Hello,

We build small packing stations and rent them out by the season. They get knocked about, are set up by whoever is on shift, and run two shifts a day at about ten strokes a minute. We need a belt-driven linear axis that lies flat on the bed, with its motor and controller built on. We would take 1,500 a year.

The stroke is 300 mm. The carriage takes 6 kg, with the weight's centre up to 40 mm off the face it is bolted to. Top speed is 1.2 m/s, and a full stroke should take half a second at most. It also has to push with 50 N for a second or two to close a flap. It should come back to the same place within 0.1 mm, and with the load on top it should sag no more than 0.2 mm.

Our lanes stand close together, so along its run the axis may be 40 mm wide. At one end the drive may stick out to one side. Overall we have 550 x 150 x 120 mm and 3.5 kg.

We bolt both ends to the bed with our nuts for 3 mm T-slots. Tooling goes on top or on one side, with two M5 screws 30 mm apart in 7 mm centring sleeves. Each axis gets 24 V DC, fused at 5 A, through M12 plugs: T-coded with four pins for power, A-coded with eight for signals.

There is carton dust everywhere, so the electronics must be IP40. The guides should last a year. A fitter must be able to jog the axis and read its state without a laptop, and change the motor on site without setting the belt again.

We are aiming at 400 euros for each complete axis.

---

**What the half second costs**

At 1.2 m/s a 300 mm stroke takes 0.25 s plus speed over acceleration, so 5 m/s² gives 0.49 s. I put the moving mass at 6.4 kg: 6 kg of load and about 0.4 kg of carriage.

The worst load hangs on the side. Its centre is then 40 mm from the 2 mm plate it is bolted to, or 59.5 mm from the middle of a 35 mm wide carriage. With guides 50 mm apart in height, each takes 59 x 59.5 / 50 = 70 N sideways and 31 N of weight, together 77 N. At a friction of 0.1 the two guides drag with 15 N. Acceleration takes 6.4 x 5 = 32 N and the turning parts about 2 N, so I need 49 N at full speed. The flap needs 50 + 15 = 65 N, but only briefly and at a crawl.

**Two rods in a 40 mm lane**

A profile rail would guide well, but it wants a straight, stiff bed under its whole length, and this axis is held only at its ends. Two round rods carry themselves. Side by side, with the belt between them, they would break the 40 mm lane. One above the other, with the belt between, everything fits in 35 mm, plus 2 mm for a plate on the carriage's side.

The end housings stand 399 mm apart. With 14 mm rods and the ends taken as free to tilt, the sag in the middle is 31 x 399³ / (48 x 210,000 x 1,886) = 0.10 mm. A 12 mm rod would sag 0.19 mm and use up nearly the whole allowance. Rods of 20 mm would add 1.2 kg and break the mass limit. I buy hardened, ground shafting and cut it to 484 mm.

Ball bushes would run more lightly. Wrapped plain bushes, 14 x 16 x 15 mm with a PTFE lining, cost less and have no balls for carton dust to jam, so the price and the dust decide for them. Four sit in the carriage, their centres 52 mm apart along each rod.

To lock the rods I could notch them for a cross screw, but that means cutting hardened steel. Instead an M3 screw draws a small steel cone down between rod and housing. The rod stays plain and can be set lengthways.

**One section for three blocks**

Both housings and the carriage need two bores 50 mm apart, a passage for the belt and T-slots. Milling each from solid would waste metal and time, and castings would need the same bores machined anyway. I draw one 35 x 78 mm section in aluminium 6063 and saw it into lengths of 44, 68 and 44 mm. At 1,500 axes a year that is 4,500 blocks from one die, which helps toward the 400 euros. The section brings the slots, a 17 x 25 mm chamber and raw 13 mm bores. What is left to mill is the ends, the holes and the fits.

The carriage's bores are cut 1 mm lower in the section than the housings'. It therefore rides 1 mm higher, clear of the bed below, and its load clears the housings.

A load on the side needs room too. On the motor's side it could overhang the carriage by only 6 mm, and at the drive-side buffer the motor would reach 2 mm past the carriage's edge. A load that strikes the motor can hurt someone, so the side holes are in the face away from it. There the housings are flush with the carriage, so a 2 mm aluminium plate with the centring holes, held by two M3 screws, keeps the load clear of them.

**Belt and motor**

The belt has a 2 mm pitch and is 10 mm wide. The pulleys have 29 teeth, so one turn feeds 58 mm and 1.2 m/s is 1,241 rpm. The idler runs on two 686 bearings inside its pulley, 13 mm outside. With 24 teeth less than 0.1 mm of metal would remain between tooth gap and bearing; with 29 there is 1.7 mm.

The pitch radius is 9.23 mm, so 65 N takes 0.60 N m. A NEMA 23 stepper holding 1 N m gives 108 N at standstill without a reducer. At 1.2 m/s on 24 V I estimate 54 N, against the 49 N needed. A servo would have more in hand, but the price speaks for the stepper. An encoder in its rear cover watches for lost steps and finds the end buffers for homing, so there are no limit switches.

I tighten the belt to about 75 N a strand. A full stall at 108 N could slacken one, so the controller limits the phase current to 1.75 of the motor's 2.7 A, which caps the pull at 108 x 1.75 / 2.7 = 70 N. The 54 N at full speed take only about 1.35 A. The tight strand then carries at most 145 N, and the drive pulley is pulled with at most 145 + 75 = 220 N.

**Taking the motor off a tight belt**

The simplest drive puts the pulley on the motor's own shaft. Then the belt pull hangs on the motor's front bearing, and the belt falls slack when the motor comes out. So the pulley gets its own steel shaft, with a 688 bearing on the far side and a 6802 toward the motor. An Oldham coupling joins the two shafts: a steel tongue on each side and an acetal disc between. The motor comes away with its half of the coupling after four M5 screws, and the belt never notices. The motor mount is milled from aluminium, and its spigot also keeps the 6802 in its seat.

For tightening, a sliding idler housing would have to be loosened from the customer's bed. I tighten inside the carriage instead. Each belt end lies on a moulded toothed strip in an aluminium clamp. An M4 screw draws the two clamps together by up to 5 mm, and an M5 set screw from the side locks each one. The end covers have slots open to one side, so they slide off over the tight belt.

**Box, leads and keys**

The controller sits on the motor, in a 42 x 64 mm moulded box with both plugs on top. Four phase wires and five encoder wires go straight down into the motor. Nothing electric rides on the carriage, so there is no cable chain. An aluminium block and a soft pad lead the drivers' heat into the motor's cover. Three keys jog and set the axis; six lamps and a level bar show its state.

**Putting it together**

Rods go into the drive housing and are locked; the carriage, with its side plate on, and the idler housing follow. Next come the drive shaft with its pulley, then the idler on its axle. The belt ends are laid in the clamps beside the carriage, pushed in, tightened and locked. Covers are held by push-in rubber buffers. The mount, motor and box come last. The lower rod screws are reached from below, so the lower rod can be changed only with the axis off the bed.

**Check against the brief**

- Stroke: met, 317 mm between buffers.
- 6 kg, 1.2 m/s, half a second: 0.49 s on paper. The 5 N of margin rests on the motor's torque at speed, so to be tested.
- 50 N push: not shown yet, even for short presses. With friction it takes 65 N, above the 60 N the motor gives continuously. The controller's cap of 70 N stays only 5 N below the belt tension, so how closely that can be set and how far it settles must be worked out before a slack strand is ruled out. The cap also leaves only 5 N over the 65 N, which rest on the motor's torque at 1.75 A, so to be tested; more would take a tighter belt and a higher cap.
- Return within 0.1 mm: not shown. The coupling's two slots alone allow about 0.06 mm on reversal, and the pulley's grooves, 0.05 mm wider than the belt's teeth on each side, up to 0.1 mm more. So each place must be approached from one side only, and that tested.
- Sag: met with the load on top, 0.10 mm. Hung on the side, the load also bends the two rods sideways in opposite directions, and its centre drops by about 0.7 mm.
- Width along the run: met, 37 mm with the side plate. Overall: met, 494 x 134.5 x 104.5 mm without the customer's cables. Their plugs go on from above, where 15.5 mm are left under the 120 mm, too little for a straight M12 plug: the customer must say whether they may stand higher, or ours must turn sideways. Mass: met, 3.1 kg.
- T-slots, plugs and the M5 patterns on top and on the side away from the motor: met. Screws may enter the top by 7 mm at most, because a rod runs below, and the side by 11 mm, plate included, because the belt clamps lie behind. A load on top may reach at most 30 mm past the carriage toward the motor: from 32 mm on it can strike the controller's box at the drive end, and that can hurt someone. Whether the customer's tooling keeps to this is still to be asked; if not, the box must move.
- Supply: met by estimate, 90 W of 120 W. The 54 N at 1.2 m/s are 65 W, which leaves 55 W of the 120 W for losses.
- IP40: met. The lead hole under the box reaches the motor's edge, which is rounded to 2.5 mm. A 7 mm hole, 14 mm from the middle, would leave a gap of 1.04 mm there, enough for a 1 mm wire. With 6.6 mm at 13.8 mm the gap is √(2.1² + 2.5²) - 2.5 = 0.77 mm, and 0.90 mm if the box sits 0.2 mm aside on its screws.
- Guides for a year: about 700 km if the ten strokes a minute include the returns, 1,400 km if not, to be tested.
- Knocks: open. What a blow does to the plugs, or to the motor on its mount's four M3 screws, must be worked out.
- Motor change: met, four M5 screws with the belt left tight. Jogging and reading the state without a laptop: keys and light guides are drawn, but the board's switches, lamps, circuit and software aren't in the model yet.
- 400 euros: not costed, which must be done before release. The shared section, plain bushes and stepper serve it.

One need is missed: a safe stop in a crash. The buffers are for homing: a loaded crash at full speed brings 4.9 J, turning parts included, far too much for 3 mm of rubber. It can hurt someone, so before release each end needs a damper that takes this energy and the motor's push behind it, with the axis still within 550 mm. Over 10 mm of travel it would have to hold 4.9 / 0.010 + 70 = 560 N on average. Still to be worked out are its make, its place beside rods and belt, and how far the housings move apart for it. There are 56 mm left, and using them all would raise the sag to 0.15 mm. The model has only the rubber buffers at the ends.

design.py (build123d, millimetres) builds the pieces and their assembly, and ends with product, the parts list, where each made piece names the folder of its shop programs. Its other words: bodies: what moves as one, the first standing still; joins: how the copies of a body hold; joints: a tree, each at 0 in the pose drawn; stops: copies that meet at the end of a range; couples: gears, screws, belts and cables; cables: drawn only; order: each copy with the way it comes from, and how far; show: about six seconds of the product at work; stands: false if it is held, hung or bolted down; mounted: what a wall, door or bench holds; in_place: wound, tied or threaded where it sits; yearly: how many are made in a year; spec: the ratings, loads, sizes and flows of such a product; drives: what moves each axis; tools: tool points with their payload. Part 1 of 2:

FILE: design.py
import math

from build123d import *


# ---- the axis ----
WIDTH, HEIGHT = 35, 78            # the profile that housings and carriage are cut from
MID = HEIGHT / 2                  # height of pulleys and motor
HOUSING_L, CARRIAGE_L = 44, 68
CARRIAGE_X, IDLER_X = 122, 443    # left faces of carriage and idler housing
CARRIAGE_UP = 1                   # carriage above the housings, clear of the bed below and of the load above
DRIVE_AXIS = 25                   # drive pulley, from the drive housing's outer face
IDLER_AXIS = 22                   # idler pulley, from the idler housing's inner face

# ---- profile: T-slots for 3 mm slot nuts, chamber for the belt ----
MOUTH, LIP, SLOT_W, SLOT_D, SLOT_FLOOR = 3.2, 1.2, 7, 4.2, 3
SIDE_SLOTS = (7, 19)              # from the underside, and again from the top
TOP_SLOTS = 10                    # either side of the middle
BAND_W, BAND_D = 13, 0.3          # shallow band along the sides
CHAMBER_W, CHAMBER_H = 17, 25
CHAMBER_TOP, CHAMBER_SIDE = 13, 16   # its flats between the bevelled corners
WALL = (WIDTH - CHAMBER_W) / 2    # beside the chamber
RAW_BORE = 13                     # extruded, bored later to the rod or the bush

# ---- rods and bushes ----
ROD_D, ROD_PITCH = 14, 50
ROD_Z = (MID - ROD_PITCH / 2, MID + ROD_PITCH / 2)
ROD_INSET = 1.5                   # rod ends behind the outer covers
BUSH_D, BUSH_L, BUSH_GAP = 16, 15, 0.4   # wrapped bush ISO 3547 14 x 16 x 15
BUSH_INSET = 0.5
LOCK_Y, LOCK_X = 8.6, HOUSING_L / 2   # cross screw M3 beside the rod; it draws a cone down between rod and housing
LOCK_BORE, LOCK_DEPTH, LOCK_PORT = 8, 17, 25   # the cone's bore, and the thread below it
CONE_D, CONE_END, CONE_TOP = 7.9, 2.6, 7.5   # the cone's ends above the rod's middle
CONE_ANGLE = 35                   # its flank, from its axis

# ---- belt and pulleys: 2 mm pitch ----
PITCH, TEETH = 2, 29
PITCH_R = PITCH * TEETH / (2 * math.pi)
LINE = 0.25                       # cords above the belt's land
BELT_W, BELT_BACK, TOOTH_H = 10, 0.63, 0.75
TOOTH_ROOT, TOOTH_TIP = 1.3, 0.8
LAND_R = PITCH_R - LINE
GROOVE_GAP = 0.05                 # room round the belt's tooth
PULLEY_L, PULLEY_BORE = 12.8, 12.99  # pressed on bearings 686
SPIGOT_D, FLANGE_D, FLANGE_T = 15.6, 21, 1.1
AXES = IDLER_X + IDLER_AXIS - DRIVE_AXIS

# ---- covers and buffers ----
COVER_W, COVER_T = 28, 2
COVER_TOP, COVER_CORNER = 36.5, 32.5   # from the middle height
COVER_R = ((COVER_W / 2) ** 2 + (COVER_TOP - COVER_CORNER) ** 2) / (2 * (COVER_TOP - COVER_CORNER))
INNER_H, ROD_ROOM = 35, 19        # inner covers, and their cut-outs round the rods
BUFFER_Y, BUFFER_Z = 10.5, 14     # buffers at two opposite corners, from the middle
BUFFER_D, BUFFER_H = 6, 1.5
STEM_D, STEM_L = 3.1, 6           # ribbed stem, pushed into the profile's end
PORT_D, PORT_L = 3, 7.5
BELT_SLOT_W, BELT_SLOT_H, BELT_SLOT_Z = 14.4, 5, 8.9
BELT_GAP = 3                      # way in for the belt, so that the cover slides over it

# ---- carriage: centring holes 7 H7 with M5 for the load, and the clamps' set screws M5 ----
# The load's screws enter 7 mm at most on top, where the rod runs below, and 11 mm at the side, its plate included.
MOUNT_PITCH, CENTRING_D, CENTRING_T = 30, 7, 1.6
PLATE_L, PLATE_H, PLATE_T = 60, 34, 2   # on the side away from the motor; keeps a load there clear of the housings
PLATE_SCREWS = ((-22, 12), (22, -12))   # its M3, from its middle
LOCK_A, LOCK_B = (9, 35), (-25, MID)   # set screws: along the carriage from its middle, and height
SET_L = 8

# ---- belt clamps ----
CLAMP_L, CLAMP_W = 24, 16.4
CLAMP_LOW = 33.2                  # over the lower strand
CLAMP_SLOT, CLAMP_SLOT_END = (44.4, 48.7), -5.4
CLAMP_X = (-21, 9)                # middles of the two clamps from the carriage's middle
STRIP_L, STRIP_KEY, STRIP_END = 22, 1.9, 7.8
TENSION_Z, TENSION_PORT, HEAD_ROOM, SEAT_T = MID, 15, 4.4, 1.2   # screw M4 that draws the clamps together

# ---- drive shaft in bearings 688 and 6802, on both sides of the pulley ----
SHAFT_Y = 14                      # far end, from the axis' middle
JOURNAL_D, SHOULDER_D = 8, 9.5
TIGHT = 0.009
MAIN_D, MAIN_BORE, MAIN_Y = 24, 15, 10.2   # bearing 6802: outside, bore, and its inner face
COLLAR_D = 17

# ---- Oldham coupling: the motor with its hub plugs into the disc on the shaft's end ----
HUB_D, JAW_Y = 20, 20             # the shaft's end face, from the axis' middle
JAW_W, JAW_H, JAW_EYE = 4, 2.5, 9.5   # tongues, and the room round the motor's shaft
DISC_L, SLOT_GAP, SLOT_H = 7, 0.03, 2.8
HUB_START = JAW_Y + DISC_L + 0.4  # the hub's face toward the disc
HUB_L, SLIT = 12.5, 2
CLAMP_Y, CLAMP_Z = 6.8, 6         # its screw M3: beside the motor's shaft, and from the hub's face
MOTOR_SHAFT_D, MOTOR_SHAFT_L = 8, 20.6   # NEMA 23, 8 mm shaft

# ---- motor mount and NEMA 23 motor ----
MOUNT_Y, FLANGE_Y, MOTOR_Y = 17.5, 31, 42   # faces, from the axis' middle toward the motor
MOUNT_W, MOUNT_R = 50, 10
MOTOR_W, BOLT_PITCH, PILOT_D, PILOT_H = 56.4, 47.14, 38.1, 1.6   # NEMA 23
MOTOR_BAND = 35                   # between the notched corners
MOTOR_FLANGE_L, MOTOR_STACK_L, MOTOR_COVER_L = 10, 33, 30
MOTOR_HEAD_SEAT = 5
WELL_D = 22                       # way for the pulley through the housing's wall
SPIGOT_H, MOUNT_FLOOR = 2.2, 4
WELL_X, WELL_Z = 9, 13            # four M3 round it

# ---- controller on the motor ----
BOX_W, BOX_L, BOX_Y = 42, 64, 81.5   # its middle from the axis' middle
BASE_H, LID_LOW, LID_HIGH = 13.4, 7.4, 12.4
LID_STEP, LID_SLOPE = -7.5, 4     # where the lid rises toward the plugs
BOX_WALL, BOX_DRAFT = 2, 0.5
PLUG_PITCH, PLUG_Y, PLUG_HOLE = 21, -19.5, 16.4
PLUG_D, PLUG_COLLAR, PLUG_BODY, PLUG_TOP = 12, 16, 14, 37.3   # M12 x 1, IEC 61076-2-101 and -111
LUG_W, LUG_L, LUG_T = 6, 18.4, 1.5   # the plugs' lugs under the lid, between its ribs: they take pull and torque
LOGIC_PINS = [(2.75 * math.sin(math.radians(a * 360 / 7)), 2.75 * math.cos(math.radians(a * 360 / 7))) for a in range(7)] + [(0, 0)]
POWER_PINS = [(-2.5, 2.5), (2.5, 2.5), (2.5, -2.5), (-2.5, -2.5)]
LAMP_X, LAMP_Y, LAMP_PITCH, LAMPS, LAMP_D = -11, 26, 5, 6, 2.6
BAR_X, BAR_Y, BAR_L, BAR_PARTS = -16, 13.2, 18.5, 5   # level bar
GUIDE_T, GUIDE_GAP, LED_GAP = 1.6, 0.1, 1.1   # light guides: plates, under the lid, and their ends above the board
KEY_Z, KEY_H, KEY_GAP = 6.3, 7, 0.2  # keys in the base's wall
KEYS = ((21, 8), (10, 9.6), (-1, 8))   # middle along the box, and length
STATE_Y, STATE_Z, STATE_D = -9.5, 7.3, 2.4   # light pipe beside the keys
PIPE_D, PIPE_L, PIPE_HEAD, PIPE_HEAD_L = 2.45, 2.2, 3.6, 1.2   # its collar lies between the wall and the board's edge
CORNER_X, CORNER_Y, CORNER = 17.9, 28.9, 2.3   # lid screws, and their posts' radius
HEAD_POCKET, HEAD_DEPTH = 5.4, 2.2 # round the lid's screw heads
SEATS = {1: LID_LOW - HEAD_DEPTH, -1: LID_HIGH - HEAD_DEPTH}   # by the lamps, by the plugs
PIP_D, PIP_H, PIP_Z = 1.6, 0.6, 8.4   # on the keypad's back
PAD_T = 1.2                       # keypad between the wall and the board's edge
BOARD_T, BOARD_Z = 1.6, 6
BOARD_LEFT, BOARD_KEYS, BOARD_RIGHT, BOARD_END = -17.6, -16.5, 17.8, 28.8   # edges; beside the keys it stands back
BOARD_SCREWS = ((7, 25.5), (0, -26.2))
BOARD_POSTS = ((-13, 4.5), (14, 8), *[(i * x, y) for i in (-1, 1) for x, y in ((12.4, -26.6), (15.6, -14.2))])   # the last four round the plugs
BASE_SCREWS = ((-9, -12), (9, -12))   # into the motor's cover
HEAT_W, HEAT_L, HEAT_Y = 10, 7.4, -7.3   # block that leads the drivers' heat into the motor's cover
PAD_GAP, THERMAL_T = 1, 1.2       # soft pad on it, squeezed against the board
MOTOR_PLUG, MOTOR_STEP = (6.8, -1.5), 2.5   # first wire on the board, the others below it
ENCODER_PLUG, ENCODER_STEP = (11.4, -1.2), 1   # first wire, the others to its right
LEAD_X, LEAD_Y, LEAD_D = 13.8, -8, 6.6   # way for the motor's leads; leaves less than 1 mm open at the motor's rounded edge


def slot(across, edge, inward):
    """The outline of one T-slot: its middle along the edge, the edge, and the way in."""
    half = [(-MOUTH / 2, 0), (-MOUTH / 2, LIP), (-SLOT_W / 2, LIP), (-SLOT_FLOOR / 2, SLOT_D)]
    return [(across + a, edge + inward * d) for a, d in half + [(-a, d) for a, d in reversed(half)]]


def profile_outline():
    """Outline of the profile, seen along the axis: (y, z)."""
    w = WIDTH / 2
    side = []
    for z in SIDE_SLOTS:
        side += slot(z, w, -1)
    side += [(MID - BAND_W / 2, w), (MID - BAND_W / 2, w - BAND_D), (MID + BAND_W / 2, w - BAND_D), (MID + BAND_W / 2, w)]
    for z in reversed(SIDE_SLOTS):
        side += slot(HEIGHT - z, w, -1)
    right = [(y, z) for z, y in side]
    top = [(-y, z) for y, z in slot(-TOP_SLOTS, HEIGHT, -1) + slot(TOP_SLOTS, HEIGHT, -1)]
    half = [(w, 0)] + right + [(w, HEIGHT)] + top
    return half + [(-y, HEIGHT - z) for y, z in half]


def chamber_outline():
    w, h, t, s = CHAMBER_W / 2, CHAMBER_H / 2, CHAMBER_TOP / 2, CHAMBER_SIDE / 2
    quarter = [(w, -s), (w, s), (t, h), (-t, h), (-w, s), (-w, -s), (-t, -h), (t, -h)]
    return [(y, MID + z) for y, z in quarter]


def profile(length):
    with BuildSketch(Plane.YZ) as s:
        Polygon(*profile_outline(), align=None)
        Polygon(*chamber_outline(), align=None, mode=Mode.SUBTRACT)
        with Locations(*[(0, z) for z in ROD_Z]):
            Circle(RAW_BORE / 2, mode=Mode.SUBTRACT)
    return extrude(s.sketch, length)


def housing():
    """What the two end housings share: bores for the rods, their cross screws, and holes for the buffers."""
    with BuildPart() as p:
        add(profile(HOUSING_L))
        with Locations(*[Plane((0, 0, z), x_dir=(0, 1, 0), z_dir=(1, 0, 0)) for z in ROD_Z]):
            Cylinder(ROD_D / 2, HOUSING_L, align=(Align.CENTER, Align.CENTER, Align.MIN), mode=Mode.SUBTRACT)
        for top, y, way in ((HEIGHT, LOCK_Y, 1), (0, -LOCK_Y, -1)):
            with Locations(Plane((LOCK_X, y, top), z_dir=(0, 0, way))):
                Cylinder(LOCK_BORE / 2, LOCK_DEPTH, align=(Align.CENTER, Align.CENTER, Align.MAX), mode=Mode.SUBTRACT)
                Cylinder(1.5, LOCK_PORT, align=(Align.CENTER, Align.CENTER, Align.MAX), mode=Mode.SUBTRACT)   # M3
        buffer_ports(HOUSING_L, MID)
    return p.part


def make_clamp_cone():
    """Wedge between rod and housing, in line with its screw; z from the rod's middle."""
    tip = ROD_D / 2 - CONE_END * math.sin(math.radians(CONE_ANGLE))
    tip = LOCK_Y - tip / math.cos(math.radians(CONE_ANGLE))           # radius where the flank, which touches the rod, ends
    with BuildPart() as p:
        with BuildSketch(Plane.XZ):
            flank = CONE_END + (CONE_D / 2 - tip) / math.tan(math.radians(CONE_ANGLE))
            Polygon((1.7, CONE_END), (tip, CONE_END), (CONE_D / 2, flank), (CONE_D / 2, CONE_TOP), (1.7, CONE_TOP), align=None)
        revolve(axis=Axis.Z)
    return p.part


def buffer_ports(length, middle):
    """Holes for the buffers' stems in both ends, about the axis' middle."""
    for x, way in ((0, 1), (length, -1)):
        for side in (-1, 1):
            with Locations(Plane((x, side * BUFFER_Y, middle - side * BUFFER_Z), z_dir=(way, 0, 0))):
                Cylinder(PORT_D / 2, PORT_L, align=(Align.CENTER, Align.CENTER, Align.MIN), mode=Mode.SUBTRACT)


def across(x, y, z=MID):
    """A plane at a side wall whose z looks toward +y."""
    return Plane((x, y, z), x_dir=(1, 0, 0), z_dir=(0, 1, 0))


IN = (Align.CENTER, Align.CENTER, Align.MIN)


def make_drive_housing():
    with BuildPart() as p:
        add(housing())
        with Locations(across(DRIVE_AXIS, -WIDTH / 2)):
            Cylinder(MAIN_D / 2, WIDTH / 2 - MAIN_Y, align=IN, mode=Mode.SUBTRACT)   # seat of the bearing 6802 and the mount's spigot
            Cylinder(WELL_D / 2, WALL + 5, align=IN, mode=Mode.SUBTRACT)
        with Locations(across(DRIVE_AXIS, 0)):
            Cylinder(8, SHAFT_Y + 0.5, align=IN, mode=Mode.SUBTRACT)     # seat of the bearing 688
        with Locations(*[across(DRIVE_AXIS + i * WELL_X, -WIDTH / 2, MID + j * WELL_Z) for i in (-1, 1) for j in (-1, 1)]):
            Cylinder(1.5, 7.5, align=IN, mode=Mode.SUBTRACT)     # M3
    return p.part


def make_idler_housing():
    with BuildPart() as p:
        add(housing())
        with Locations(across(IDLER_AXIS, -WIDTH / 2)):
            Cylinder(DISC_D / 2, DISC_T + DISC_GAP, align=IN, mode=Mode.SUBTRACT)
            Cylinder(AXLE_SHOULDER / 2 + 0.25, 10, align=IN, mode=Mode.SUBTRACT)
        with Locations(across(IDLER_AXIS, WIDTH / 2)):
            CounterSinkHole(1.7, 3.4, depth=WALL + 1, counter_sink_angle=90)
    return p.part


def make_carriage():
    """Heights from its own underside, which stands CARRIAGE_UP above the housings'."""
    middle = CARRIAGE_L / 2
    with BuildPart() as p:
        add(profile(CARRIAGE_L))
        with Locations(*[Plane((0, 0, z - CARRIAGE_UP), x_dir=(0, 1, 0), z_dir=(1, 0, 0)) for z in ROD_Z]):
            Cylinder(BUSH_D / 2, CARRIAGE_L, align=IN, mode=Mode.SUBTRACT)
        buffer_ports(CARRIAGE_L, MID - CARRIAGE_UP)
        for x in (middle - MOUNT_PITCH / 2, middle + MOUNT_PITCH / 2):
            with Locations(Plane((x, 0, HEIGHT), z_dir=(0, 0, -1))):
                Cylinder(CENTRING_D / 2, CENTRING_T, align=IN, mode=Mode.SUBTRACT)   # at the side, the plate has these
            with Locations(Plane((x, 0, HEIGHT), z_dir=(0, 0, -1)), Plane((x, WIDTH / 2, MID), z_dir=(0, -1, 0))):
                Cylinder(2.5, WALL, align=IN, mode=Mode.SUBTRACT)   # M5, open into bore and chamber
        with Locations(*[Plane((middle + x, WIDTH / 2, MID - y), z_dir=(0, -1, 0)) for x, y in PLATE_SCREWS]):
            Cylinder(1.5, 7.5, align=IN, mode=Mode.SUBTRACT)     # M3
        with Locations(*[across(middle + x, -WIDTH / 2, z - CARRIAGE_UP) for x, z in (LOCK_A, LOCK_B)]):
            Cylinder(2.5, WALL, align=IN, mode=Mode.SUBTRACT)
    return p.part


def make_side_plate():
    """Between the carriage's side and a load there; z from the carriage's face."""
    with BuildPart() as p:
        Box(PLATE_L, PLATE_H, PLATE_T, align=IN)
        with Locations(*[(i * MOUNT_PITCH / 2, 0, PLATE_T) for i in (-1, 1)]):
            Cylinder(CENTRING_D / 2, CENTRING_T, align=(Align.CENTER, Align.CENTER, Align.MAX), mode=Mode.SUBTRACT)
            Cylinder(2.75, PLATE_T, align=(Align.CENTER, Align.CENTER, Align.MAX), mode=Mode.SUBTRACT)
        with Locations(*[(x, y, PLATE_T) for x, y in PLATE_SCREWS]):
            CounterSinkHole(1.7, 3.4, depth=PLATE_T + 1, counter_sink_angle=90)
    return p.part


def make_guide_rod():
    length = IDLER_X + HOUSING_L - 2 * ROD_INSET
    with BuildPart() as p:
        with Locations(Plane.YZ):
            Cylinder(ROD_D / 2, length, align=IN)
        chamfer(p.edges().filter_by(GeomType.CIRCLE), 0.8)
    return p.part


# ---- idler axle ----
DISC_D, DISC_T = 26, 3.8
DISC_GAP = 0.6                    # behind the disc, so that its screw clamps the bearings first
AXLE_D, AXLE_SHOULDER = 6, 8.5
BEARING_W = 5                     # 686 and 688
AXLE_PORT, EDGE = 9, 0.4          # M3 in the pin's end, and turned edges
SLEEVE_D, SLEEVE_BORE = 8.2, 6.2


def make_idler_axle():
    """Stands along z: the disc's face at the bottom, the pin's end at the top."""
    shoulder, end = WIDTH / 2 - BEARING_W, WIDTH / 2 + CHAMBER_W / 2 - 0.5
    with BuildPart() as p:
        Cylinder(DISC_D / 2 - 0.03, DISC_T, align=IN)
        Cylinder(AXLE_SHOULDER / 2, shoulder, align=IN)
        Cylinder(AXLE_D / 2, end, align=IN)
        chamfer(p.faces().sort_by(Axis.Z)[0].edges() + p.faces().sort_by(Axis.Z)[-1].edges(), EDGE)
        with Locations((0, 0, end)):
            Cylinder(1.5, AXLE_PORT, align=(Align.CENTER, Align.CENTER, Align.MAX), mode=Mode.SUBTRACT)
    return p.part


def make_distance_sleeve():
    with BuildPart() as p:
        Cylinder(SLEEVE_D / 2, CHAMBER_W / 2 - BEARING_W, align=IN)
        Cylinder(SLEEVE_BORE / 2, CHAMBER_W / 2 - BEARING_W, align=IN, mode=Mode.SUBTRACT)
    return p.part


def tooth(radius, gap=0.0):
    """Corners of one belt tooth on the land, from one root to the other: (along, depth)."""
    return [(-TOOTH_ROOT / 2 - gap, 0), (-TOOTH_TIP / 2 - gap, TOOTH_H + gap), (TOOTH_TIP / 2 + gap, TOOTH_H + gap), (TOOTH_ROOT / 2 + gap, 0)]


def pulley_outline():
    """29 grooves round the land, the first one at the top: (x, y)."""
    points, r = [], LAND_R - GROOVE_GAP / 2
    for i in range(TEETH):
        turn = math.pi / 2 - 2 * math.pi * i / TEETH
        for a, d in tooth(r, GROOVE_GAP):
            points.append(((r - d) * math.cos(turn) + a * math.sin(turn), (r - d) * math.sin(turn) - a * math.cos(turn)))
    return points


def make_belt_pulley():
    with BuildPart() as p:
        with BuildSketch(Plane.XY.offset(-PULLEY_L / 2)):
            Polygon(*pulley_outline(), align=None)
        extrude(amount=PULLEY_L)
        for z in (-1, 1):
            with BuildSketch(Plane.XY.offset(z * PULLEY_L / 2)):
                Circle(FLANGE_D / 2)
                Circle(SPIGOT_D / 2, mode=Mode.SUBTRACT)
            extrude(amount=-z * FLANGE_T, mode=Mode.SUBTRACT)
        Cylinder(PULLEY_BORE / 2, PULLEY_L, mode=Mode.SUBTRACT)
    return p.part


def make_pulley_flange():
    with BuildPart() as p:
        Cylinder(FLANGE_D / 2, FLANGE_T, align=IN)
        Cylinder(SPIGOT_D / 2 - 0.03, FLANGE_T, align=IN, mode=Mode.SUBTRACT)
    return p.part


def make_belt():
    """Along x from the drive pulley's middle; its two ends meet inside the carriage's clamps and are drawn joined."""
    land, back, arc = AXES / PITCH, PITCH_R + BELT_BACK - LINE, TEETH / 2
    inner = []
    for i in range(round(2 * land + TEETH)):
        for a, d in tooth(LAND_R):
            s = i + a / PITCH
            if s <= land:
                inner.append((s * PITCH, LAND_R - d))
            elif s <= land + arc:
                turn = math.pi / 2 - math.pi * (s - land) / arc
                inner.append((AXES + (LAND_R - d) * math.cos(turn), (LAND_R - d) * math.sin(turn)))
            elif s <= 2 * land + arc:
                inner.append((AXES - (s - land - arc) * PITCH, d - LAND_R))
            else:
                turn = -math.pi / 2 - math.pi * (s - 2 * land - arc) / arc
                inner.append(((LAND_R - d) * math.cos(turn), (LAND_R - d) * math.sin(turn)))
    with BuildPart() as p:
        with BuildSketch(Plane.XZ.offset(-BELT_W / 2)):
            with Locations((AXES / 2, 0)):
                SlotCenterToCenter(AXES, 2 * back)
            Polygon(*inner, align=None, mode=Mode.SUBTRACT)
        extrude(amount=BELT_W)
    return p.part


def tongue(z, turn=0):
    """Two lugs of an Oldham coupling on a face at z, clear of the motor's shaft."""
    with BuildPart() as p:
        with BuildSketch(Plane.XY.offset(z)):
            Rectangle(HUB_D, JAW_W, rotation=turn)
            Circle(HUB_D / 2, mode=Mode.INTERSECT)
            Circle(JAW_EYE / 2, mode=Mode.SUBTRACT)
        extrude(amount=JAW_H)
    return p.part


def make_drive_shaft():
    """Along z toward the motor: bearing 688, pulley, bearing 6802, collar, tongue of the coupling."""
    with BuildPart() as p:
        with BuildSketch(Plane.YZ):
            z0, z1, z2, z3, z4 = -SHAFT_Y, -SHAFT_Y + BEARING_W - 0.4, -PULLEY_L / 2 - 0.2, PULLEY_L / 2, MAIN_Y + BEARING_W
            seat = PULLEY_BORE / 2 + 0.015
            far, near = (JOURNAL_D + TIGHT) / 2, (MAIN_BORE + TIGHT) / 2
            Polygon((0, z0), (far, z0), (far, z1), (SHOULDER_D / 2, z1), (SHOULDER_D / 2, z2), (seat - EDGE, z2), (seat, z2 + EDGE), (seat, z3),
                    (near - EDGE, z3), (near, z3 + EDGE), (near, z4), (COLLAR_D / 2, z4), (COLLAR_D / 2, z4 + 1.5), (HUB_D / 2, z4 + 1.5), (HUB_D / 2, JAW_Y), (0, JAW_Y), align=None)
        revolve(axis=Axis.Z)
        add(tongue(JAW_Y))
        chamfer(p.edges().filter_by(GeomType.CIRCLE).group_by(Axis.Z)[0], EDGE)
    return p.part


def make_coupling_disc():
    """Acetal, with a slot across each face; along z toward the motor, from the middle of its thickness."""
    with BuildPart() as p:
        Cylinder(HUB_D / 2, DISC_L)
        Cylinder(JAW_EYE / 2, DISC_L, mode=Mode.SUBTRACT)
        with Locations((0, 0, -DISC_L / 2)):
            Box(HUB_D, JAW_W + SLOT_GAP, SLOT_H, align=IN, mode=Mode.SUBTRACT)
        with Locations((0, 0, DISC_L / 2)):
            Box(JAW_W + SLOT_GAP, HUB_D, SLOT_H, align=(Align.CENTER, Align.CENTER, Align.MAX), mode=Mode.SUBTRACT)
    return p.part


def make_coupling_hub():
    """Clamped on the motor's shaft; z from its face toward the disc, the motor above."""
    with BuildPart() as p:
        Cylinder(HUB_D / 2, HUB_L, align=IN)
        add(tongue(-JAW_H, 90))
        Cylinder(MOTOR_SHAFT_D / 2 + 0.01, HUB_L, align=IN, mode=Mode.SUBTRACT)
        Box(HUB_D, SLIT, HUB_L, align=(Align.MIN, Align.CENTER, Align.MIN), mode=Mode.SUBTRACT)
        with Locations(Plane((CLAMP_Y, 0, CLAMP_Z), z_dir=(0, -1, 0))):
            Cylinder(1.5, HUB_D, mode=Mode.SUBTRACT)
            Cylinder(1.7, HUB_D, align=IN, mode=Mode.SUBTRACT)
            with Locations((0, 0, 3.4)):
                Cylinder(3, HUB_D, align=IN, mode=Mode.SUBTRACT)
    return p.part


def cover_sketch():
    """Outer cover: straight sides, top and bottom curved: (y, z) from the middle."""
    with BuildSketch() as s:
        Rectangle(COVER_W, 2 * COVER_TOP)
        with BuildSketch(mode=Mode.INTERSECT):
            Rectangle(COVER_W, 2 * COVER_CORNER)
            for way in (-1, 1):
                with Locations((0, way * (COVER_TOP - COVER_R))):
                    Circle(COVER_R)
        with Locations(*[(i * BUFFER_Y, -i * BUFFER_Z) for i in (-1, 1)]):
            Circle(PORT_D / 2 + 0.2, mode=Mode.SUBTRACT)
    return s.sketch


def belt_cover_sketch():
    """Cover on the ends that the belt runs through; both belt slots open to the same side."""
    with BuildSketch() as s:
        RectangleRounded(COVER_W, INNER_H, 1.5)
        with Locations((0, ROD_PITCH / 2), (0, -ROD_PITCH / 2)):
            Circle(ROD_ROOM / 2, mode=Mode.SUBTRACT)
        for way in (-1, 1):
            with Locations((0, way * BELT_SLOT_Z)):
                Rectangle(BELT_SLOT_W, BELT_SLOT_H, mode=Mode.SUBTRACT)
                Rectangle(COVER_W, BELT_GAP, align=(Align.MAX, Align.CENTER), mode=Mode.SUBTRACT)
        with Locations(*[(i * BUFFER_Y, -i * BUFFER_Z) for i in (-1, 1)]):
            Circle(PORT_D / 2 + 0.2, mode=Mode.SUBTRACT)
    return s.sketch


def plate(sketch):
    """A moulded cover, the same from both sides."""
    with BuildPart() as p:
        add(sketch)
        extrude(amount=COVER_T)
        for face in (p.faces().sort_by(Axis.Z)[0], p.faces().sort_by(Axis.Z)[-1]):
            chamfer(face.outer_wire().edges(), 0.4)
    return p.part


def make_outer_cover():
    return plate(cover_sketch())


def make_carriage_cover():
    return plate(belt_cover_sketch())


def clamp_outline():
    """Section of a belt clamp: a C, open toward +y, that follows the chamber: (y, z)."""
    w, (low, high) = CLAMP_W / 2, CLAMP_SLOT
    middle = MID + CARRIAGE_UP                                        # of the chamber
    top = middle + CHAMBER_H / 2 - 0.3
    return [(-w + 3, CLAMP_LOW), (w - 3, CLAMP_LOW), (w, CLAMP_LOW + 2), (w, low), (CLAMP_SLOT_END, low), (CLAMP_SLOT_END, high),
            (7, high), (7, top - 1.8), (6.2, top), (-6.2, top), (-w, middle + CHAMBER_SIDE / 2 - 0.3), (-w, CLAMP_LOW + 2)]


def belt_clamp():
    """Along x from its middle; the heights are the axis' own."""
    with BuildPart() as p:
        with BuildSketch(Plane.YZ.offset(-CLAMP_L / 2)):
            Polygon(*clamp_outline(), align=None)
        extrude(amount=CLAMP_L)
        with Locations(across(0, CLAMP_SLOT_END, CLAMP_SLOT[0])):
            Cylinder(2, CLAMP_W, align=IN, mode=Mode.SUBTRACT)       # groove for the strip's key
    return p.part


def make_fixed_clamp():
    with BuildPart() as p:
        add(belt_clamp())
        with Locations(Plane((-CLAMP_L / 2, 0, TENSION_Z), z_dir=(1, 0, 0))):
            Cylinder(2, TENSION_PORT, align=IN, mode=Mode.SUBTRACT)
        with Locations(across(0, -CLAMP_W / 2, LOCK_A[1])):
            Cylinder(2.65, SEAT_T, align=IN, mode=Mode.SUBTRACT)     # seat of the set screw's tip
    return p.part


def make_tension_clamp():
    with BuildPart() as p:
        add(belt_clamp())
        with Locations(Plane((-CLAMP_L / 2, 0, TENSION_Z), z_dir=(1, 0, 0))):
            Cylinder(2.25, CLAMP_L, align=IN, mode=Mode.SUBTRACT)
            Cylinder(3.8, HEAD_ROOM, align=IN, mode=Mode.SUBTRACT)
    return p.part


def make_toothed_strip():
    """Lies under the belt, its teeth up; z is the belt's land."""
    low = CLAMP_SLOT[0] - (MID + LAND_R) + 0.05
    count = round(STRIP_L / PITCH)
    points = [(-STRIP_L / 2, low), (-STRIP_L / 2, -0.05)]
    for i in range(count):
        x = (i - (count - 1) / 2) * PITCH
        points += [(x + a, -0.05 - d) for a, d in tooth(0, GROOVE_GAP)]
    points += [(STRIP_L / 2, -0.05), (STRIP_L / 2, low)]
    with BuildPart() as p:
        with BuildSketch(Plane.XZ.offset(-STRIP_END)):
            Polygon(*points, align=None)
            with BuildSketch(mode=Mode.ADD):
                with Locations((0, low)):
                    Circle(STRIP_KEY)
                    Rectangle(5, 5, align=(Align.CENTER, Align.MIN), mode=Mode.SUBTRACT)
        extrude(amount=STRIP_END - CLAMP_SLOT_END - 0.1)
    return p.part


def toward_motor(z):
    """A sketch plane across the motor's axis, so far from the axis' middle."""
    return Plane.XY.offset(z)


def make_motor_mount():
    """Along z toward the motor, from the housing's wall to the motor's flange."""
    with BuildPart() as p:
        with BuildSketch(toward_motor(MOUNT_Y)):
            RectangleRounded(MOUNT_W, MOUNT_W, MOUNT_R)
        extrude(amount=FLANGE_Y - MOUNT_Y)
        with BuildSketch(toward_motor(FLANGE_Y)):
            RectangleRounded(MOTOR_W, MOTOR_W, 2)
        extrude(amount=MOTOR_Y - FLANGE_Y)
        with Locations((0, 0, MOUNT_Y)):
            Cylinder(MAIN_D / 2 - 0.03, SPIGOT_H, align=(Align.CENTER, Align.CENTER, Align.MAX))
        with Locations((0, 0, MOUNT_Y + MOUNT_FLOOR)):
            Cylinder(PILOT_D / 2 + 0.03, MOTOR_Y, align=IN, mode=Mode.SUBTRACT)
        Cylinder(HUB_D / 2 + 0.3, MOTOR_Y, align=IN, mode=Mode.SUBTRACT)
        with Locations((0, 0, MOUNT_Y)):
            with GridLocations(2 * WELL_X, 2 * WELL_Z, 2, 2):
                Cylinder(1.7, 10, mode=Mode.SUBTRACT)
        with Locations((0, 0, FLANGE_Y)):
            with GridLocations(BOLT_PITCH, BOLT_PITCH, 2, 2):
                Cylinder(2.5, MOTOR_Y, align=IN, mode=Mode.SUBTRACT)
    return p.part


# ---- bought: motor, plugs, buffers, screws ----
def motor_section(less=0.0):
    """Square with notched corners."""
    with BuildSketch() as s:
        Rectangle(MOTOR_W - less, MOTOR_BAND - less)
        Rectangle(MOTOR_BAND - less, MOTOR_W - less)
        inner = s.vertices().filter_by(lambda v: abs(abs(v.X) - abs(v.Y)) < 0.01)
        fillet(inner, 5)
        fillet(s.vertices().filter_by(lambda v: max(abs(v.X), abs(v.Y)) > (MOTOR_W - less) / 2 - 0.01), 2.5)
    return s.sketch


def make_motor_flange():
    with BuildPart() as p:
        with BuildSketch():
            RectangleRounded(MOTOR_W, MOTOR_W, 2)
        extrude(amount=MOTOR_HEAD_SEAT)
        add(motor_section())
        extrude(amount=MOTOR_FLANGE_L)
        Cylinder(PILOT_D / 2, PILOT_H, align=(Align.CENTER, Align.CENTER, Align.MAX))
        with GridLocations(BOLT_PITCH, BOLT_PITCH, 2, 2):
            Cylinder(2.6, MOTOR_W, mode=Mode.SUBTRACT)
        for side in (-1, 1):
            with Locations((side * MOTOR_W / 2, side * 12.5, 0)):
                Box(5, 6, 4.4, mode=Mode.SUBTRACT)                    # slots to prise the motor off
        Cylinder(MOTOR_SHAFT_D / 2 + 0.2, 3 * MOTOR_FLANGE_L, mode=Mode.SUBTRACT)
    return p.part


def make_motor_stack():
    sheet = 1.5
    with BuildSketch() as groove:
        Rectangle(2 * MOTOR_W, 2 * MOTOR_W)
        add(motor_section(0.6), mode=Mode.SUBTRACT)
    with BuildPart() as p:
        add(motor_section())
        extrude(amount=MOTOR_STACK_L)
        with BuildSketch(*[Plane.XY.offset(i * sheet + 1) for i in range(round(MOTOR_STACK_L / sheet))]):
            add(groove.sketch)
        extrude(amount=0.5, mode=Mode.SUBTRACT)
        Cylinder(MOTOR_SHAFT_D / 2 + 0.2, MOTOR_STACK_L, align=IN, mode=Mode.SUBTRACT)
    return p.part


REAR_X, REAR_Y = 23.5, 14.75      # screws in the motor's rear face


def make_motor_cover():
    with BuildPart() as p:
        add(motor_section())
        extrude(amount=MOTOR_COVER_L)
        with Locations((0, 0, MOTOR_COVER_L)):
            with GridLocations(2 * REAR_X, 2 * REAR_Y, 2, 2):
                Cylinder(3.1, 2, align=(Align.CENTER, Align.CENTER, Align.MAX), mode=Mode.SUBTRACT)
                Cylinder(1.5, 12, align=(Align.CENTER, Align.CENTER, Align.MAX), mode=Mode.SUBTRACT)
        Cylinder(MOTOR_SHAFT_D / 2 + 0.2, MOTOR_COVER_L - 8, align=IN, mode=Mode.SUBTRACT)
        near = BOX_Y - MOTOR_Y - MOTOR_FLANGE_L - MOTOR_STACK_L
        with Locations(*[Plane((x, MOTOR_W / 2, near - y), z_dir=(0, -1, 0)) for x, y in BASE_SCREWS]):
            Cylinder(1.5, 6, align=IN, mode=Mode.SUBTRACT)
        with Locations(Plane((LEAD_X, MOTOR_W / 2, near - LEAD_Y), z_dir=(0, -1, 0))):
            Cylinder(LEAD_D / 2 - 0.5, 8, align=IN, mode=Mode.SUBTRACT)
    return p.part


def make_motor_rotor():
    with BuildPart() as p:
        with Locations((0, 0, -MOTOR_SHAFT_L)):
            Cylinder(MOTOR_SHAFT_D / 2, MOTOR_SHAFT_L + 60, align=IN)
    return p.part


# ---- controller box; x and y from its middle, z from its underside ----
def corners():
    return GridLocations(2 * CORNER_X, 2 * CORNER_Y, 2, 2)


def box_room(post):
    """Inside of the box, without the posts in its corners."""
    with BuildSketch() as s:
        RectangleRounded(BOX_W - 2 * BOX_WALL, BOX_L - 2 * BOX_WALL, 1)
        with corners():
            Circle(post, mode=Mode.SUBTRACT)
    return s.sketch


def keys(gap):
    """Three keys in a row, the outer two rounded: (along the box, height from their middle)."""
    with BuildSketch() as s:
        for (y, length), end in zip(KEYS, (1, 0, -1)):
            with BuildSketch(mode=Mode.ADD) as one:
                with Locations((y, 0)):
                    Rectangle(length - 2 * gap, KEY_H - 2 * gap)
                if end:
                    fillet(one.vertices().filter_by(lambda v: (v.X - y) * end > 0), KEY_H / 2 - gap - 0.3)
    return s.sketch


def make_controller_base():
    with BuildPart() as p:
        with BuildSketch(Plane.XY.offset(BASE_H)):
            RectangleRounded(BOX_W, BOX_L, 2.5)
        extrude(amount=-BASE_H, taper=BOX_DRAFT)
        add(Pos(0, 0, BASE_H) * box_room(CORNER))
        extrude(amount=-(BASE_H - BOX_WALL), taper=BOX_DRAFT, mode=Mode.SUBTRACT)
        with BuildSketch(Plane.XY.offset(BOARD_Z)):
            with Locations(*BOARD_SCREWS, *BOARD_POSTS):
                Circle(2.2)
        extrude(amount=-(BOARD_Z - BOX_WALL / 2), taper=-BOX_DRAFT)
        with Locations(*[(x, y, BOARD_Z) for x, y in (*BOARD_SCREWS, *BOARD_POSTS)]):
            Cone(0.85, 0.95, BOARD_Z - 0.7, align=(Align.CENTER, Align.CENTER, Align.MAX), mode=Mode.SUBTRACT)
        with Locations((0, 0, BASE_H)):
            with corners():
                Cone(0.8, 0.98, BASE_H - BOX_WALL, align=(Align.CENTER, Align.CENTER, Align.MAX), mode=Mode.SUBTRACT)
        with Locations(*BASE_SCREWS):
            Cylinder(1.7, 2 * BOX_WALL, mode=Mode.SUBTRACT)
        with Locations((LEAD_X, LEAD_Y)):
            Cylinder(LEAD_D / 2, 2 * BOX_WALL, mode=Mode.SUBTRACT)
        with BuildSketch(Plane.XY.offset(BOARD_Z - 0.4)):             # ribs round the heat block and its pad
            with Locations((0, HEAT_Y)):
                Rectangle(HEAT_W + 3, 5)
                Rectangle(5, HEAT_L + 3)
        extrude(amount=BOX_WALL / 2 - BOARD_Z + 0.4, taper=-BOX_DRAFT)
        with BuildSketch(Plane.XY.offset(BOARD_Z - 0.4)):
            with Locations((0, HEAT_Y)):
                Rectangle(HEAT_W + 0.4, HEAT_L + 0.4)
        extrude(amount=-BOARD_Z, taper=BOX_DRAFT, mode=Mode.SUBTRACT)
        add(key_windows(2 * BOX_WALL), mode=Mode.SUBTRACT)
    return p.part


def key_windows(depth):
    """Ways through the base's wall for the keys and the lamp beside them."""
    with BuildPart() as p:
        with BuildSketch(Plane((-BOX_W / 2 - 1, 0, KEY_Z), x_dir=(0, 1, 0), z_dir=(1, 0, 0))):
            add(keys(0))
        extrude(amount=depth)
        with Locations(Plane((-BOX_W / 2 - 1, STATE_Y, STATE_Z), z_dir=(1, 0, 0))):
            Cylinder(STATE_D / 2, depth, align=IN)
    return p.part


def lid_shape(section, less, rise):
    """The lid's outside or inside: high over the plugs, low over the lamps, a slope between."""
    with BuildPart() as p:
        add(section)
        extrude(amount=LID_HIGH - rise, taper=1)
        with BuildSketch(Plane.YZ.offset(-BOX_W)):
            y, low, high = LID_STEP + less / 2, LID_LOW - rise, LID_HIGH - rise
            Polygon((BOX_L, low), (y + LID_SLOPE, low), (y, high), (y, 2 * LID_HIGH), (BOX_L, 2 * LID_HIGH), align=None)
        extrude(amount=2 * BOX_W, mode=Mode.SUBTRACT)
        bends = p.edges().filter_by(Axis.X).filter_by(lambda e: LID_STEP - 1 < e.center().Y < LID_STEP + LID_SLOPE + 2)
        fillet(bends.filter_by(lambda e: e.center().Z > 1), 2)
    return p.part


def head_pockets():
    """Room for the lid's screw heads, open at the corners."""
    with BuildPart() as p:
        for i in (-1, 1):
            for j in (-1, 1):
                with BuildSketch(Plane.XY.offset(SEATS[j])):
                    with Locations((i * CORNER_X, j * CORNER_Y)):
                        Circle(HEAD_POCKET / 2)
                        Rectangle(2 * HEAD_POCKET, HEAD_POCKET, align=(Align.MIN if i > 0 else Align.MAX, Align.CENTER))
                        Rectangle(HEAD_POCKET, 2 * HEAD_POCKET, align=(Align.CENTER, Align.MIN if j > 0 else Align.MAX))
                        Rectangle(HEAD_POCKET, HEAD_POCKET, align=(Align.MIN if i > 0 else Align.MAX, Align.MIN if j > 0 else Align.MAX))
                extrude(amount=LID_HIGH, taper=-1)
    return p.part


def make_controller_lid():
    with BuildSketch() as outside:
        RectangleRounded(BOX_W, BOX_L, 2.5)
    with BuildPart() as p:
        add(lid_shape(outside.sketch, 0, 0))
        body = p.part
        add(lid_shape(box_room(CORNER + 0.3), -BOX_WALL, BOX_WALL), mode=Mode.SUBTRACT)
        with BuildPart(mode=Mode.PRIVATE) as lugs:                    # carry the screws' heads
            with Locations(*[(i * CORNER_X, j * CORNER_Y, seat - 1.8) for i in (-1, 1) for j, seat in SEATS.items()]):
                Cone(HEAD_POCKET / 2 + 0.8, HEAD_POCKET / 2 + 1, 4, align=IN)
            add(body, mode=Mode.INTERSECT)
        add(lugs.part)
        add(head_pockets(), mode=Mode.SUBTRACT)
        for j, seat in SEATS.items():
            with Locations(*[(i * CORNER_X, j * CORNER_Y) for i in (-1, 1)]):
                Cone(1.4, 1.25, seat, align=IN, mode=Mode.SUBTRACT)
        with Locations(*[(i * PLUG_PITCH / 2, PLUG_Y, LID_HIGH - BOX_WALL) for i in (-1, 1)]):
            with GridLocations(LUG_W + 1.4, LUG_L - 1.6, 2, 2):
                Box(1.2, 2, 2 * LUG_T, align=(Align.CENTER, Align.CENTER, Align.CENTER))   # ribs beside the plugs' lugs
            Cylinder(PLUG_HOLE / 2, 3 * BOX_WALL, mode=Mode.SUBTRACT)
        with Locations(*lamps()):
            Cylinder(LAMP_D / 2, 3 * LID_HIGH, mode=Mode.SUBTRACT)
        with BuildSketch():
            with Locations((BAR_X, BAR_Y)):
                SlotOverall(BAR_L, LAMP_D, rotation=90)
        extrude(amount=LID_HIGH, mode=Mode.SUBTRACT)
    return p.part


def lamps():
    return [(LAMP_X, LAMP_Y - i * LAMP_PITCH) for i in range(LAMPS)]


GUIDE_TOP = LID_LOW - BOX_WALL - GUIDE_GAP   # from the lid's underside, as all heights in the guides
GUIDE_FOOT = BOARD_Z + BOARD_T - BASE_H + 0.1


def make_light_guide():
    """Six rods on a plate under the lid, each from its lamp on the board; z from the lid's underside."""
    with BuildPart() as p:
        with BuildSketch(Plane.XY.offset(GUIDE_TOP)):
            with Locations((LAMP_X + 3.5, BAR_Y)):
                Rectangle(4.6, 30.6)
            with Locations(*lamps()):
                Rectangle(1.8, 1.6, align=(Align.MIN, Align.CENTER))
        extrude(amount=-GUIDE_T)
        with BuildSketch(Plane.XY.offset(GUIDE_TOP)) as rods:
            with Locations(*lamps()):
                Circle(LAMP_D / 2 - 0.1)
        extrude(amount=LID_LOW - GUIDE_TOP - 0.1, taper=0.5)
        extrude(rods.sketch, amount=GUIDE_FOOT + LED_GAP - GUIDE_TOP, taper=0.5)
        with BuildSketch(Plane.XY.offset(GUIDE_TOP - GUIDE_T)):
            with Locations(*[(LAMP_X + 4.5, BAR_Y + i * 14) for i in (-1, 1)]):
                Circle(1.3)
        extrude(amount=GUIDE_FOOT - GUIDE_TOP + GUIDE_T, taper=0.5)
    return p.part


def level_lamps():
    """Lamps of the level bar, between the others."""
    return [(LAMP_X, LAMP_Y - (i + 0.5) * LAMP_PITCH) for i in range(BAR_PARTS)]


def level_hollows():
    """What is cut into the level guide from below: the slope that turns the light up, and the gaps that part the fields."""
    low, edge = GUIDE_TOP - GUIDE_T, BAR_X - 1.4
    with BuildPart() as p:
        with BuildSketch(Plane.XZ.offset(-BAR_Y)):
            Polygon((edge, low), (edge + GUIDE_T, low), (edge, low + GUIDE_T), align=None)
        extrude(amount=BAR_L / 2 + 0.5, both=True)
        with Locations(*[(edge, BAR_Y + (i - BAR_PARTS / 2) * BAR_L / BAR_PARTS, low) for i in range(1, BAR_PARTS)]):
            Box(3, 0.8, LID_LOW - 1.1 - low, align=(Align.MIN, Align.CENTER, Align.MIN))
    return p.part


def make_level_guide():
    """Level bar between + and -: five legs from the board, arms between the lamps' rods, and a field of the bar for each; z from the lid's underside."""
    low, edge, leg = GUIDE_TOP - GUIDE_T, BAR_X - 1.4, 1.6
    part = BAR_L / BAR_PARTS
    with BuildPart() as p:
        with BuildSketch(Plane.XY.offset(low)):
            with Locations((edge, BAR_Y)):
                Rectangle(3, BAR_L + 1, align=(Align.MIN, Align.CENTER))
            for i, (x, y) in enumerate(level_lamps()):
                dx, dy = x - BAR_X, y - BAR_Y - (BAR_PARTS // 2 - i) * part
                with Locations(Location((x - dx / 2, y - dy / 2, 0), (0, 0, math.degrees(math.atan2(dy, dx))))):
                    Rectangle(math.hypot(dx, dy), leg)
        extrude(amount=GUIDE_T)
        with BuildSketch(Plane.XY.offset(GUIDE_TOP)):
            with Locations((BAR_X, BAR_Y)):
                SlotOverall(BAR_L - 0.2, LAMP_D - 0.2, rotation=90)
        extrude(amount=LID_LOW - GUIDE_TOP - 0.1, taper=0.5)
        with BuildSketch(Plane.XY.offset(GUIDE_TOP)):
            with Locations(*level_lamps()):
                Rectangle(leg, leg)
        extrude(amount=GUIDE_FOOT + LED_GAP - GUIDE_TOP, taper=0.5)
        with BuildSketch(Plane.XY.offset(low)):
            with Locations((BAR_X + 0.6, BAR_Y + part), (BAR_X + 0.6, BAR_Y - 2 * part)):
                Circle(0.9)
        extrude(amount=GUIDE_FOOT - low, taper=0.5)
        with BuildSketch(Plane.XZ):                                   # slopes that turn the light toward the bar
            Polygon((LAMP_X + leg, low), (LAMP_X + leg, GUIDE_TOP + leg / 2), (LAMP_X - leg / 2, GUIDE_TOP + leg / 2), (LAMP_X - leg / 2, GUIDE_TOP), (LAMP_X + leg / 2, GUIDE_TOP - leg), align=None)
        extrude(amount=BOX_L, both=True, mode=Mode.SUBTRACT)
        add(level_hollows(), mode=Mode.SUBTRACT)
    return p.part


def make_heat_block():
    """Stands on the motor's cover, through the base's floor."""
    with BuildPart() as p:
        Box(HEAT_W, HEAT_L, BOARD_Z - PAD_GAP, align=IN)
    return p.part


def make_thermal_pad():
    with BuildPart() as p:
        Box(HEAT_W, HEAT_L, THERMAL_T, align=IN)
    return p.part


def make_keypad():
    """A silicone strip behind the base's wall with three keys through it; x from the wall's inside, z from the base's underside."""
    low = BOX_WALL
    first, last = KEYS[0][0] + 4.2, KEYS[-1][0] - 5
    with BuildPart() as p:
        with Locations((0, (first + last) / 2, low)):
            Box(PAD_T, first - last, BASE_H - low, align=(Align.MIN, Align.CENTER, Align.MIN))
        with BuildSketch(Plane((0, 0, KEY_Z), x_dir=(0, 1, 0), z_dir=(1, 0, 0))):
            add(keys(KEY_GAP))
        extrude(amount=-(BOX_WALL + 0.3))
        with BuildSketch(Plane((PAD_T, 0, PIP_Z), x_dir=(0, 1, 0), z_dir=(1, 0, 0))):
            with Locations(*[(y, 0) for y, length in KEYS]):
                Circle(PIP_D / 2)                                     # reach the switches
        extrude(amount=PIP_H, taper=2)
        with BuildSketch(Plane((PAD_T, 0, BOARD_Z + BOARD_T / 2), x_dir=(0, 1, 0), z_dir=(1, 0, 0))):
            with Locations(*[((a + b) / 2, 0) for (a, _), (b, _) in zip(KEYS, KEYS[1:])]):
                Circle(PIP_D / 2)                                     # rest on the board's edge
        extrude(amount=BOARD_KEYS + BOX_W / 2 - BOX_WALL - PAD_T - 0.15, taper=2)
    return p.part


def make_control_board():
    """Stands back beside the keys; corners cut for the lid's posts, and an edge for the motor's leads."""
    c = CORNER + 1.3
    x, y, gap = CORNER_X - c, CORNER_Y - c, LEAD_D / 2
    with BuildPart() as p:
        with BuildSketch() as s:
            Polygon((-x, BOARD_END), (-x, y), (BOARD_KEYS, y), (BOARD_KEYS, KEYS[-1][0] - 5.5), (BOARD_LEFT, KEYS[-1][0] - 5.5), (BOARD_LEFT, -y), (-x, -y), (-x, -BOARD_END),
                    (x, -BOARD_END), (x, -y), (BOARD_RIGHT, -y), (BOARD_RIGHT, LEAD_Y - gap), (LEAD_X - gap, LEAD_Y - gap), (LEAD_X - gap, LEAD_Y + gap), (BOARD_RIGHT, LEAD_Y + gap),
                    (BOARD_RIGHT, y), (x, y), (x, BOARD_END), align=None)
            fillet(s.vertices(), 0.5)
            with Locations(*BOARD_SCREWS):
                Circle(1.2, mode=Mode.SUBTRACT)
        extrude(amount=BOARD_T)
    return p.part


def m12_plug(pins, key):
    """Stands on the board; lugs under the lid hold it, and a key in its mouth codes it."""
    roof = BASE_H + LID_HIGH - BOARD_Z - BOARD_T
    top = PLUG_TOP - BOARD_Z - BOARD_T
    with BuildPart() as p:
        Cylinder(PLUG_BODY / 2, roof - BOX_WALL - 0.5, align=IN)
        with Locations((0, 0, roof)):
            Cylinder(PLUG_COLLAR / 2, BOX_WALL + 0.5, align=(Align.CENTER, Align.CENTER, Align.MAX))
        with Locations((0, 0, roof - BOX_WALL - 0.1)):
            Box(LUG_W, LUG_L, LUG_T, align=(Align.CENTER, Align.CENTER, Align.MAX))
        Cylinder(PLUG_D / 2, top, align=IN)
        chamfer(p.faces().sort_by(Axis.Z)[-1].edges(), 0.8)
        with Locations((0, 0, top)):
            Cylinder(4.4, 8, align=(Align.CENTER, Align.CENTER, Align.MAX), mode=Mode.SUBTRACT)
        with Locations(*[(x, y, top - 8) for x, y in pins]):
            Cylinder(0.5, 7, align=IN)
        with Locations((0, 4.4, top - 8)):
            Box(key, 1.4, 7, align=IN)
    return p.part


def make_logic_plug():
    """M12, 8 pins, A-coded, IEC 61076-2-101."""
    return m12_plug(LOGIC_PINS, 1)


def make_power_plug():
    """M12, 4 pins for 12 A, T-coded, IEC 61076-2-111."""
    return m12_plug(POWER_PINS, 2.4)


def make_light_pipe():
    """Pressed into the base's wall from inside; along z from its outer end."""
    with BuildPart() as p:
        Cylinder(PIPE_D / 2, PIPE_L + PIPE_HEAD_L, align=IN)
        with Locations((0, 0, PIPE_L)):
            Cylinder(PIPE_HEAD / 2, PIPE_HEAD_L, align=IN)
    return p.part


def make_buffer():
    """Rubber buffer 6 x 1.5 with a ribbed stem; z = 0 lies on the cover."""
    with BuildPart() as p:
        Cylinder(BUFFER_D / 2, BUFFER_H, align=IN)
        chamfer(p.faces().sort_by(Axis.Z)[-1].edges(), 0.4)
        Cylinder(STEM_D / 2, STEM_L, align=(Align.CENTER, Align.CENTER, Align.MAX))
    return p.part


def make_plain_bush():
    """ISO 3547 14 x 16 x 15, wrapped."""
    with BuildPart() as p:
        Cylinder(BUSH_D / 2, BUSH_L, align=IN)
        Cylinder(ROD_D / 2 + 0.03, BUSH_L, align=IN, mode=Mode.SUBTRACT)
        Box(BUSH_D, BUSH_GAP, BUSH_L, align=(Align.MIN, Align.CENTER, Align.MIN), mode=Mode.SUBTRACT)
    return p.part


def screw(d, length, head_d, head_h, socket):
    """ISO 4762; z = 0 is the face under the head."""
    with BuildPart() as p:
        Cylinder(head_d / 2, head_h, align=IN)
        Cylinder(d / 2, length, align=(Align.CENTER, Align.CENTER, Align.MAX))
        with BuildSketch(Plane.XY.offset(head_h)):
            RegularPolygon(socket / 2, 6, major_radius=False)
        extrude(amount=-head_h / 2, mode=Mode.SUBTRACT)
    return p.part


def make_lock_screw():
    return screw(3, 16, 5.5, 3, 2.5)


def make_mount_screw():
    return screw(3, 10, 5.5, 3, 2.5)


def make_tension_screw():
    return screw(4, 35, 7, 4, 3)


def make_motor_screw():
    return screw(5, 16, 8.5, 5, 4)

def make_clamp_screw():
    """ISO 4026 M5 x 8; z = 0 is its top."""
    with BuildPart() as p:
        Cylinder(2.5, SET_L, align=(Align.CENTER, Align.CENTER, Align.MAX))
        with BuildSketch():
            RegularPolygon(1.25, 6, major_radius=False)
        extrude(amount=-2.3, mode=Mode.SUBTRACT)
    return p.part


def cross_head(d, length, head_d, head_h):
    """Pan head with cross recess."""
    with BuildPart() as p:
        Cylinder(head_d / 2, head_h, align=IN)
        fillet(p.faces().sort_by(Axis.Z)[-1].edges(), 0.4 * head_h)
        Cylinder(d / 2, length, align=(Align.CENTER, Align.CENTER, Align.MAX))
        with Locations((0, 0, head_h)):
            for turn in (0, 90):
                Box(0.5 * head_d, 0.12 * head_d, head_h, rotation=(0, 0, turn), mode=Mode.SUBTRACT)
    return p.part


def make_lid_screw():
    return cross_head(2.2, 9.5, 4.2, 1.8)


def make_long_lid_screw():
    return cross_head(2.2, 16, 4.2, 1.8)


def make_board_screw():
    return cross_head(2.2, 6.5, 4.2, 1.8)


def make_rear_screw():
    return cross_head(3, 8, 5.6, 2)


def countersunk(length):
    """ISO 10642 M3; z = 0 is its top."""
    with BuildPart() as p:
        with Locations((0, 0, -0.93)):
            Cone(1.5, 3.36, 1.86)
        Cylinder(1.5, length, align=(Align.CENTER, Align.CENTER, Align.MAX))
        with BuildSketch():
            RegularPolygon(1, 6, major_radius=False)
        extrude(amount=-1.2, mode=Mode.SUBTRACT)
    return p.part


def make_axle_screw():
    return countersunk(16)


def make_plate_screw():
    return countersunk(8)


def ring(outer, inner, width):
    with BuildPart() as p:
        Cylinder(outer / 2, width, align=IN)
        Cylinder(inner / 2, width, align=IN, mode=Mode.SUBTRACT)
    return p.part


def make_688_inner():
    return ring(10.6, 8, BEARING_W)


def make_688_outer():
    return ring(16, 11.04, BEARING_W)


def make_6802_inner():
    return ring(17.9, MAIN_BORE, BEARING_W)


def make_6802_outer():
    return ring(MAIN_D, 18.4, BEARING_W)


def make_686_inner():
    return ring(8.2, 6, BEARING_W)


def make_686_outer():
    return ring(13, 8.7, BEARING_W)


def make_base_screw():
    return cross_head(3, 6, 5.6, 2.4)


drive_axis = Pos(DRIVE_AXIS, 0, MID) * Rot(90, 0, 0)               # z toward the motor
idler_axis = Pos(IDLER_X + IDLER_AXIS, 0, MID) * Rot(90, 0, 0)
far_side = Rot(180, 0, 0)
box = Pos(DRIVE_AXIS, -BOX_Y, MID + MOTOR_W / 2)
carriage_mid = CARRIAGE_X + CARRIAGE_L / 2
carriage_side = Pos(carriage_mid, WIDTH / 2, MID + CARRIAGE_UP) * Rot(-90, 0, 0)   # z away from the motor
along = Rot(0, 90, 0)                                              # z along the axis
ends = {"outer": (-COVER_T, IDLER_X + HOUSING_L), "inner": (HOUSING_L, IDLER_X - COVER_T), "carriage": (CARRIAGE_X - COVER_T, CARRIAGE_X + CARRIAGE_L)}
end_face = Pos(0, 0, MID) * Plane.YZ.location
faces = [(-COVER_T, -1), (HOUSING_L + COVER_T, 1), (CARRIAGE_X - COVER_T, -1), (CARRIAGE_X + CARRIAGE_L + COVER_T, 1), (IDLER_X - COVER_T, -1), (IDLER_X + HOUSING_L + COVER_T, 1)]
buffers = [Pos(x, i * BUFFER_Y, MID - i * BUFFER_Z) * Rot(0, 90 * way, 0) for x, way in faces for i in (-1, 1)]
bushes = [Pos(x, 0, z) * along * Rot(0, 0, -45) for z in ROD_Z for x in (CARRIAGE_X + BUSH_INSET, CARRIAGE_X + CARRIAGE_L - BUSH_INSET - BUSH_L)]
cones = [Pos(x + LOCK_X, way * LOCK_Y, z) * turn for x in (0, IDLER_X) for z, way, turn in ((ROD_Z[1], 1, Rot(0, 0, 0)), (ROD_Z[0], -1, far_side))]
locks = [place * Pos(0, 0, CONE_TOP) for place in cones]
flanges = [axis * Pos(0, 0, z) for axis in (drive_axis, idler_axis) for z in (-PULLEY_L / 2, PULLEY_L / 2 - FLANGE_T)]
bolts = [drive_axis * Pos(i * BOLT_PITCH / 2, j * BOLT_PITCH / 2, MOTOR_Y + MOTOR_HEAD_SEAT) for i in (-1, 1) for j in (-1, 1)]
mount_bolts = [drive_axis * Pos(i * WELL_X, j * WELL_Z, MOUNT_Y + 4) for i in (-1, 1) for j in (-1, 1)]
stack_z, cover_z = MOTOR_Y + MOTOR_FLANGE_L, MOTOR_Y + MOTOR_FLANGE_L + MOTOR_STACK_L
rear = [drive_axis * Pos(i * REAR_X, j * REAR_Y, cover_z + MOTOR_COVER_L - 2) for i in (-1, 1) for j in (-1, 1)]
lid_screws = {j: [box * Pos(i * CORNER_X, j * CORNER_Y, BASE_H + seat) for i in (-1, 1)] for j, seat in SEATS.items()}

if __name__ == "__main__":
    belt_cover, outer_cover = make_carriage_cover(), make_outer_cover()
    pulley, flange, strip, rod = make_belt_pulley(), make_pulley_flange(), make_toothed_strip(), make_guide_rod()
    bush, buffer, lock, bolt, mount_bolt = make_plain_bush(), make_buffer(), make_lock_screw(), make_motor_screw(), make_mount_screw()
    inner, outer, rear_screw = make_686_inner(), make_686_outer(), make_rear_screw()
    cone, long_lid_screw, plate_screw = make_clamp_cone(), make_long_lid_screw(), make_plate_screw()
    lid_screw, board_screw, base_screw, clamp_screw = make_lid_screw(), make_board_screw(), make_base_screw(), make_clamp_screw()
    assembly = Compound(children=[
        make_drive_housing(),  # Drive housing-1
        Pos(IDLER_X, 0, 0) * make_idler_housing(),  # Idler housing-1
        Pos(ROD_INSET, 0, ROD_Z[1]) * rod,  # Guide rod-1
        Pos(ROD_INSET, 0, ROD_Z[0]) * far_side * rod,  # Guide rod-2
        *[place * cone for place in cones],  # Clamp cone
        *[place * lock for place in locks],  # Lock screw
        Pos(CARRIAGE_X, 0, CARRIAGE_UP) * make_carriage(),  # Carriage-1
        carriage_side * make_side_plate(),  # Side plate-1
        *[carriage_side * Pos(x, y, PLATE_T) * plate_screw for x, y in PLATE_SCREWS],  # Plate screw
        *[place * bush for place in bushes],  # Plain bush
        *[Pos(x, 0, 0) * end_face * outer_cover for x in ends["outer"]],  # Outer cover
        *[Pos(x, 0, 0) * end_face * Rot(0, 0, 180) * belt_cover for x in ends["inner"]],  # Inner cover
        *[Pos(x, 0, 0) * end_face * belt_cover for x in ends["carriage"]],  # Carriage cover
        *[place * buffer for place in buffers],  # Buffer
        drive_axis * make_drive_shaft(),  # Drive shaft-1
        drive_axis * pulley,  # Belt pulley-1
        idler_axis * pulley,  # Belt pulley-2
        *[place * flange for place in flanges],  # Pulley flange
        drive_axis * Pos(0, 0, -SHAFT_Y - 0.4) * make_688_inner(),  # Shaft bearing inner ring-1
        drive_axis * Pos(0, 0, -SHAFT_Y - 0.4) * make_688_outer(),  # Shaft bearing outer ring-1
        drive_axis * Pos(0, 0, MAIN_Y) * make_6802_inner(),  # Main bearing inner ring-1
        drive_axis * Pos(0, 0, MAIN_Y) * make_6802_outer(),  # Main bearing outer ring-1
        *[idler_axis * Pos(0, 0, z) * inner for z in (-BEARING_W, 0)],  # Idler bearing inner ring
        *[idler_axis * Pos(0, 0, z) * outer for z in (-BEARING_W, 0)],  # Idler bearing outer ring
        idler_axis * Pos(0, 0, WIDTH / 2) * far_side * make_idler_axle(),  # Idler axle-1
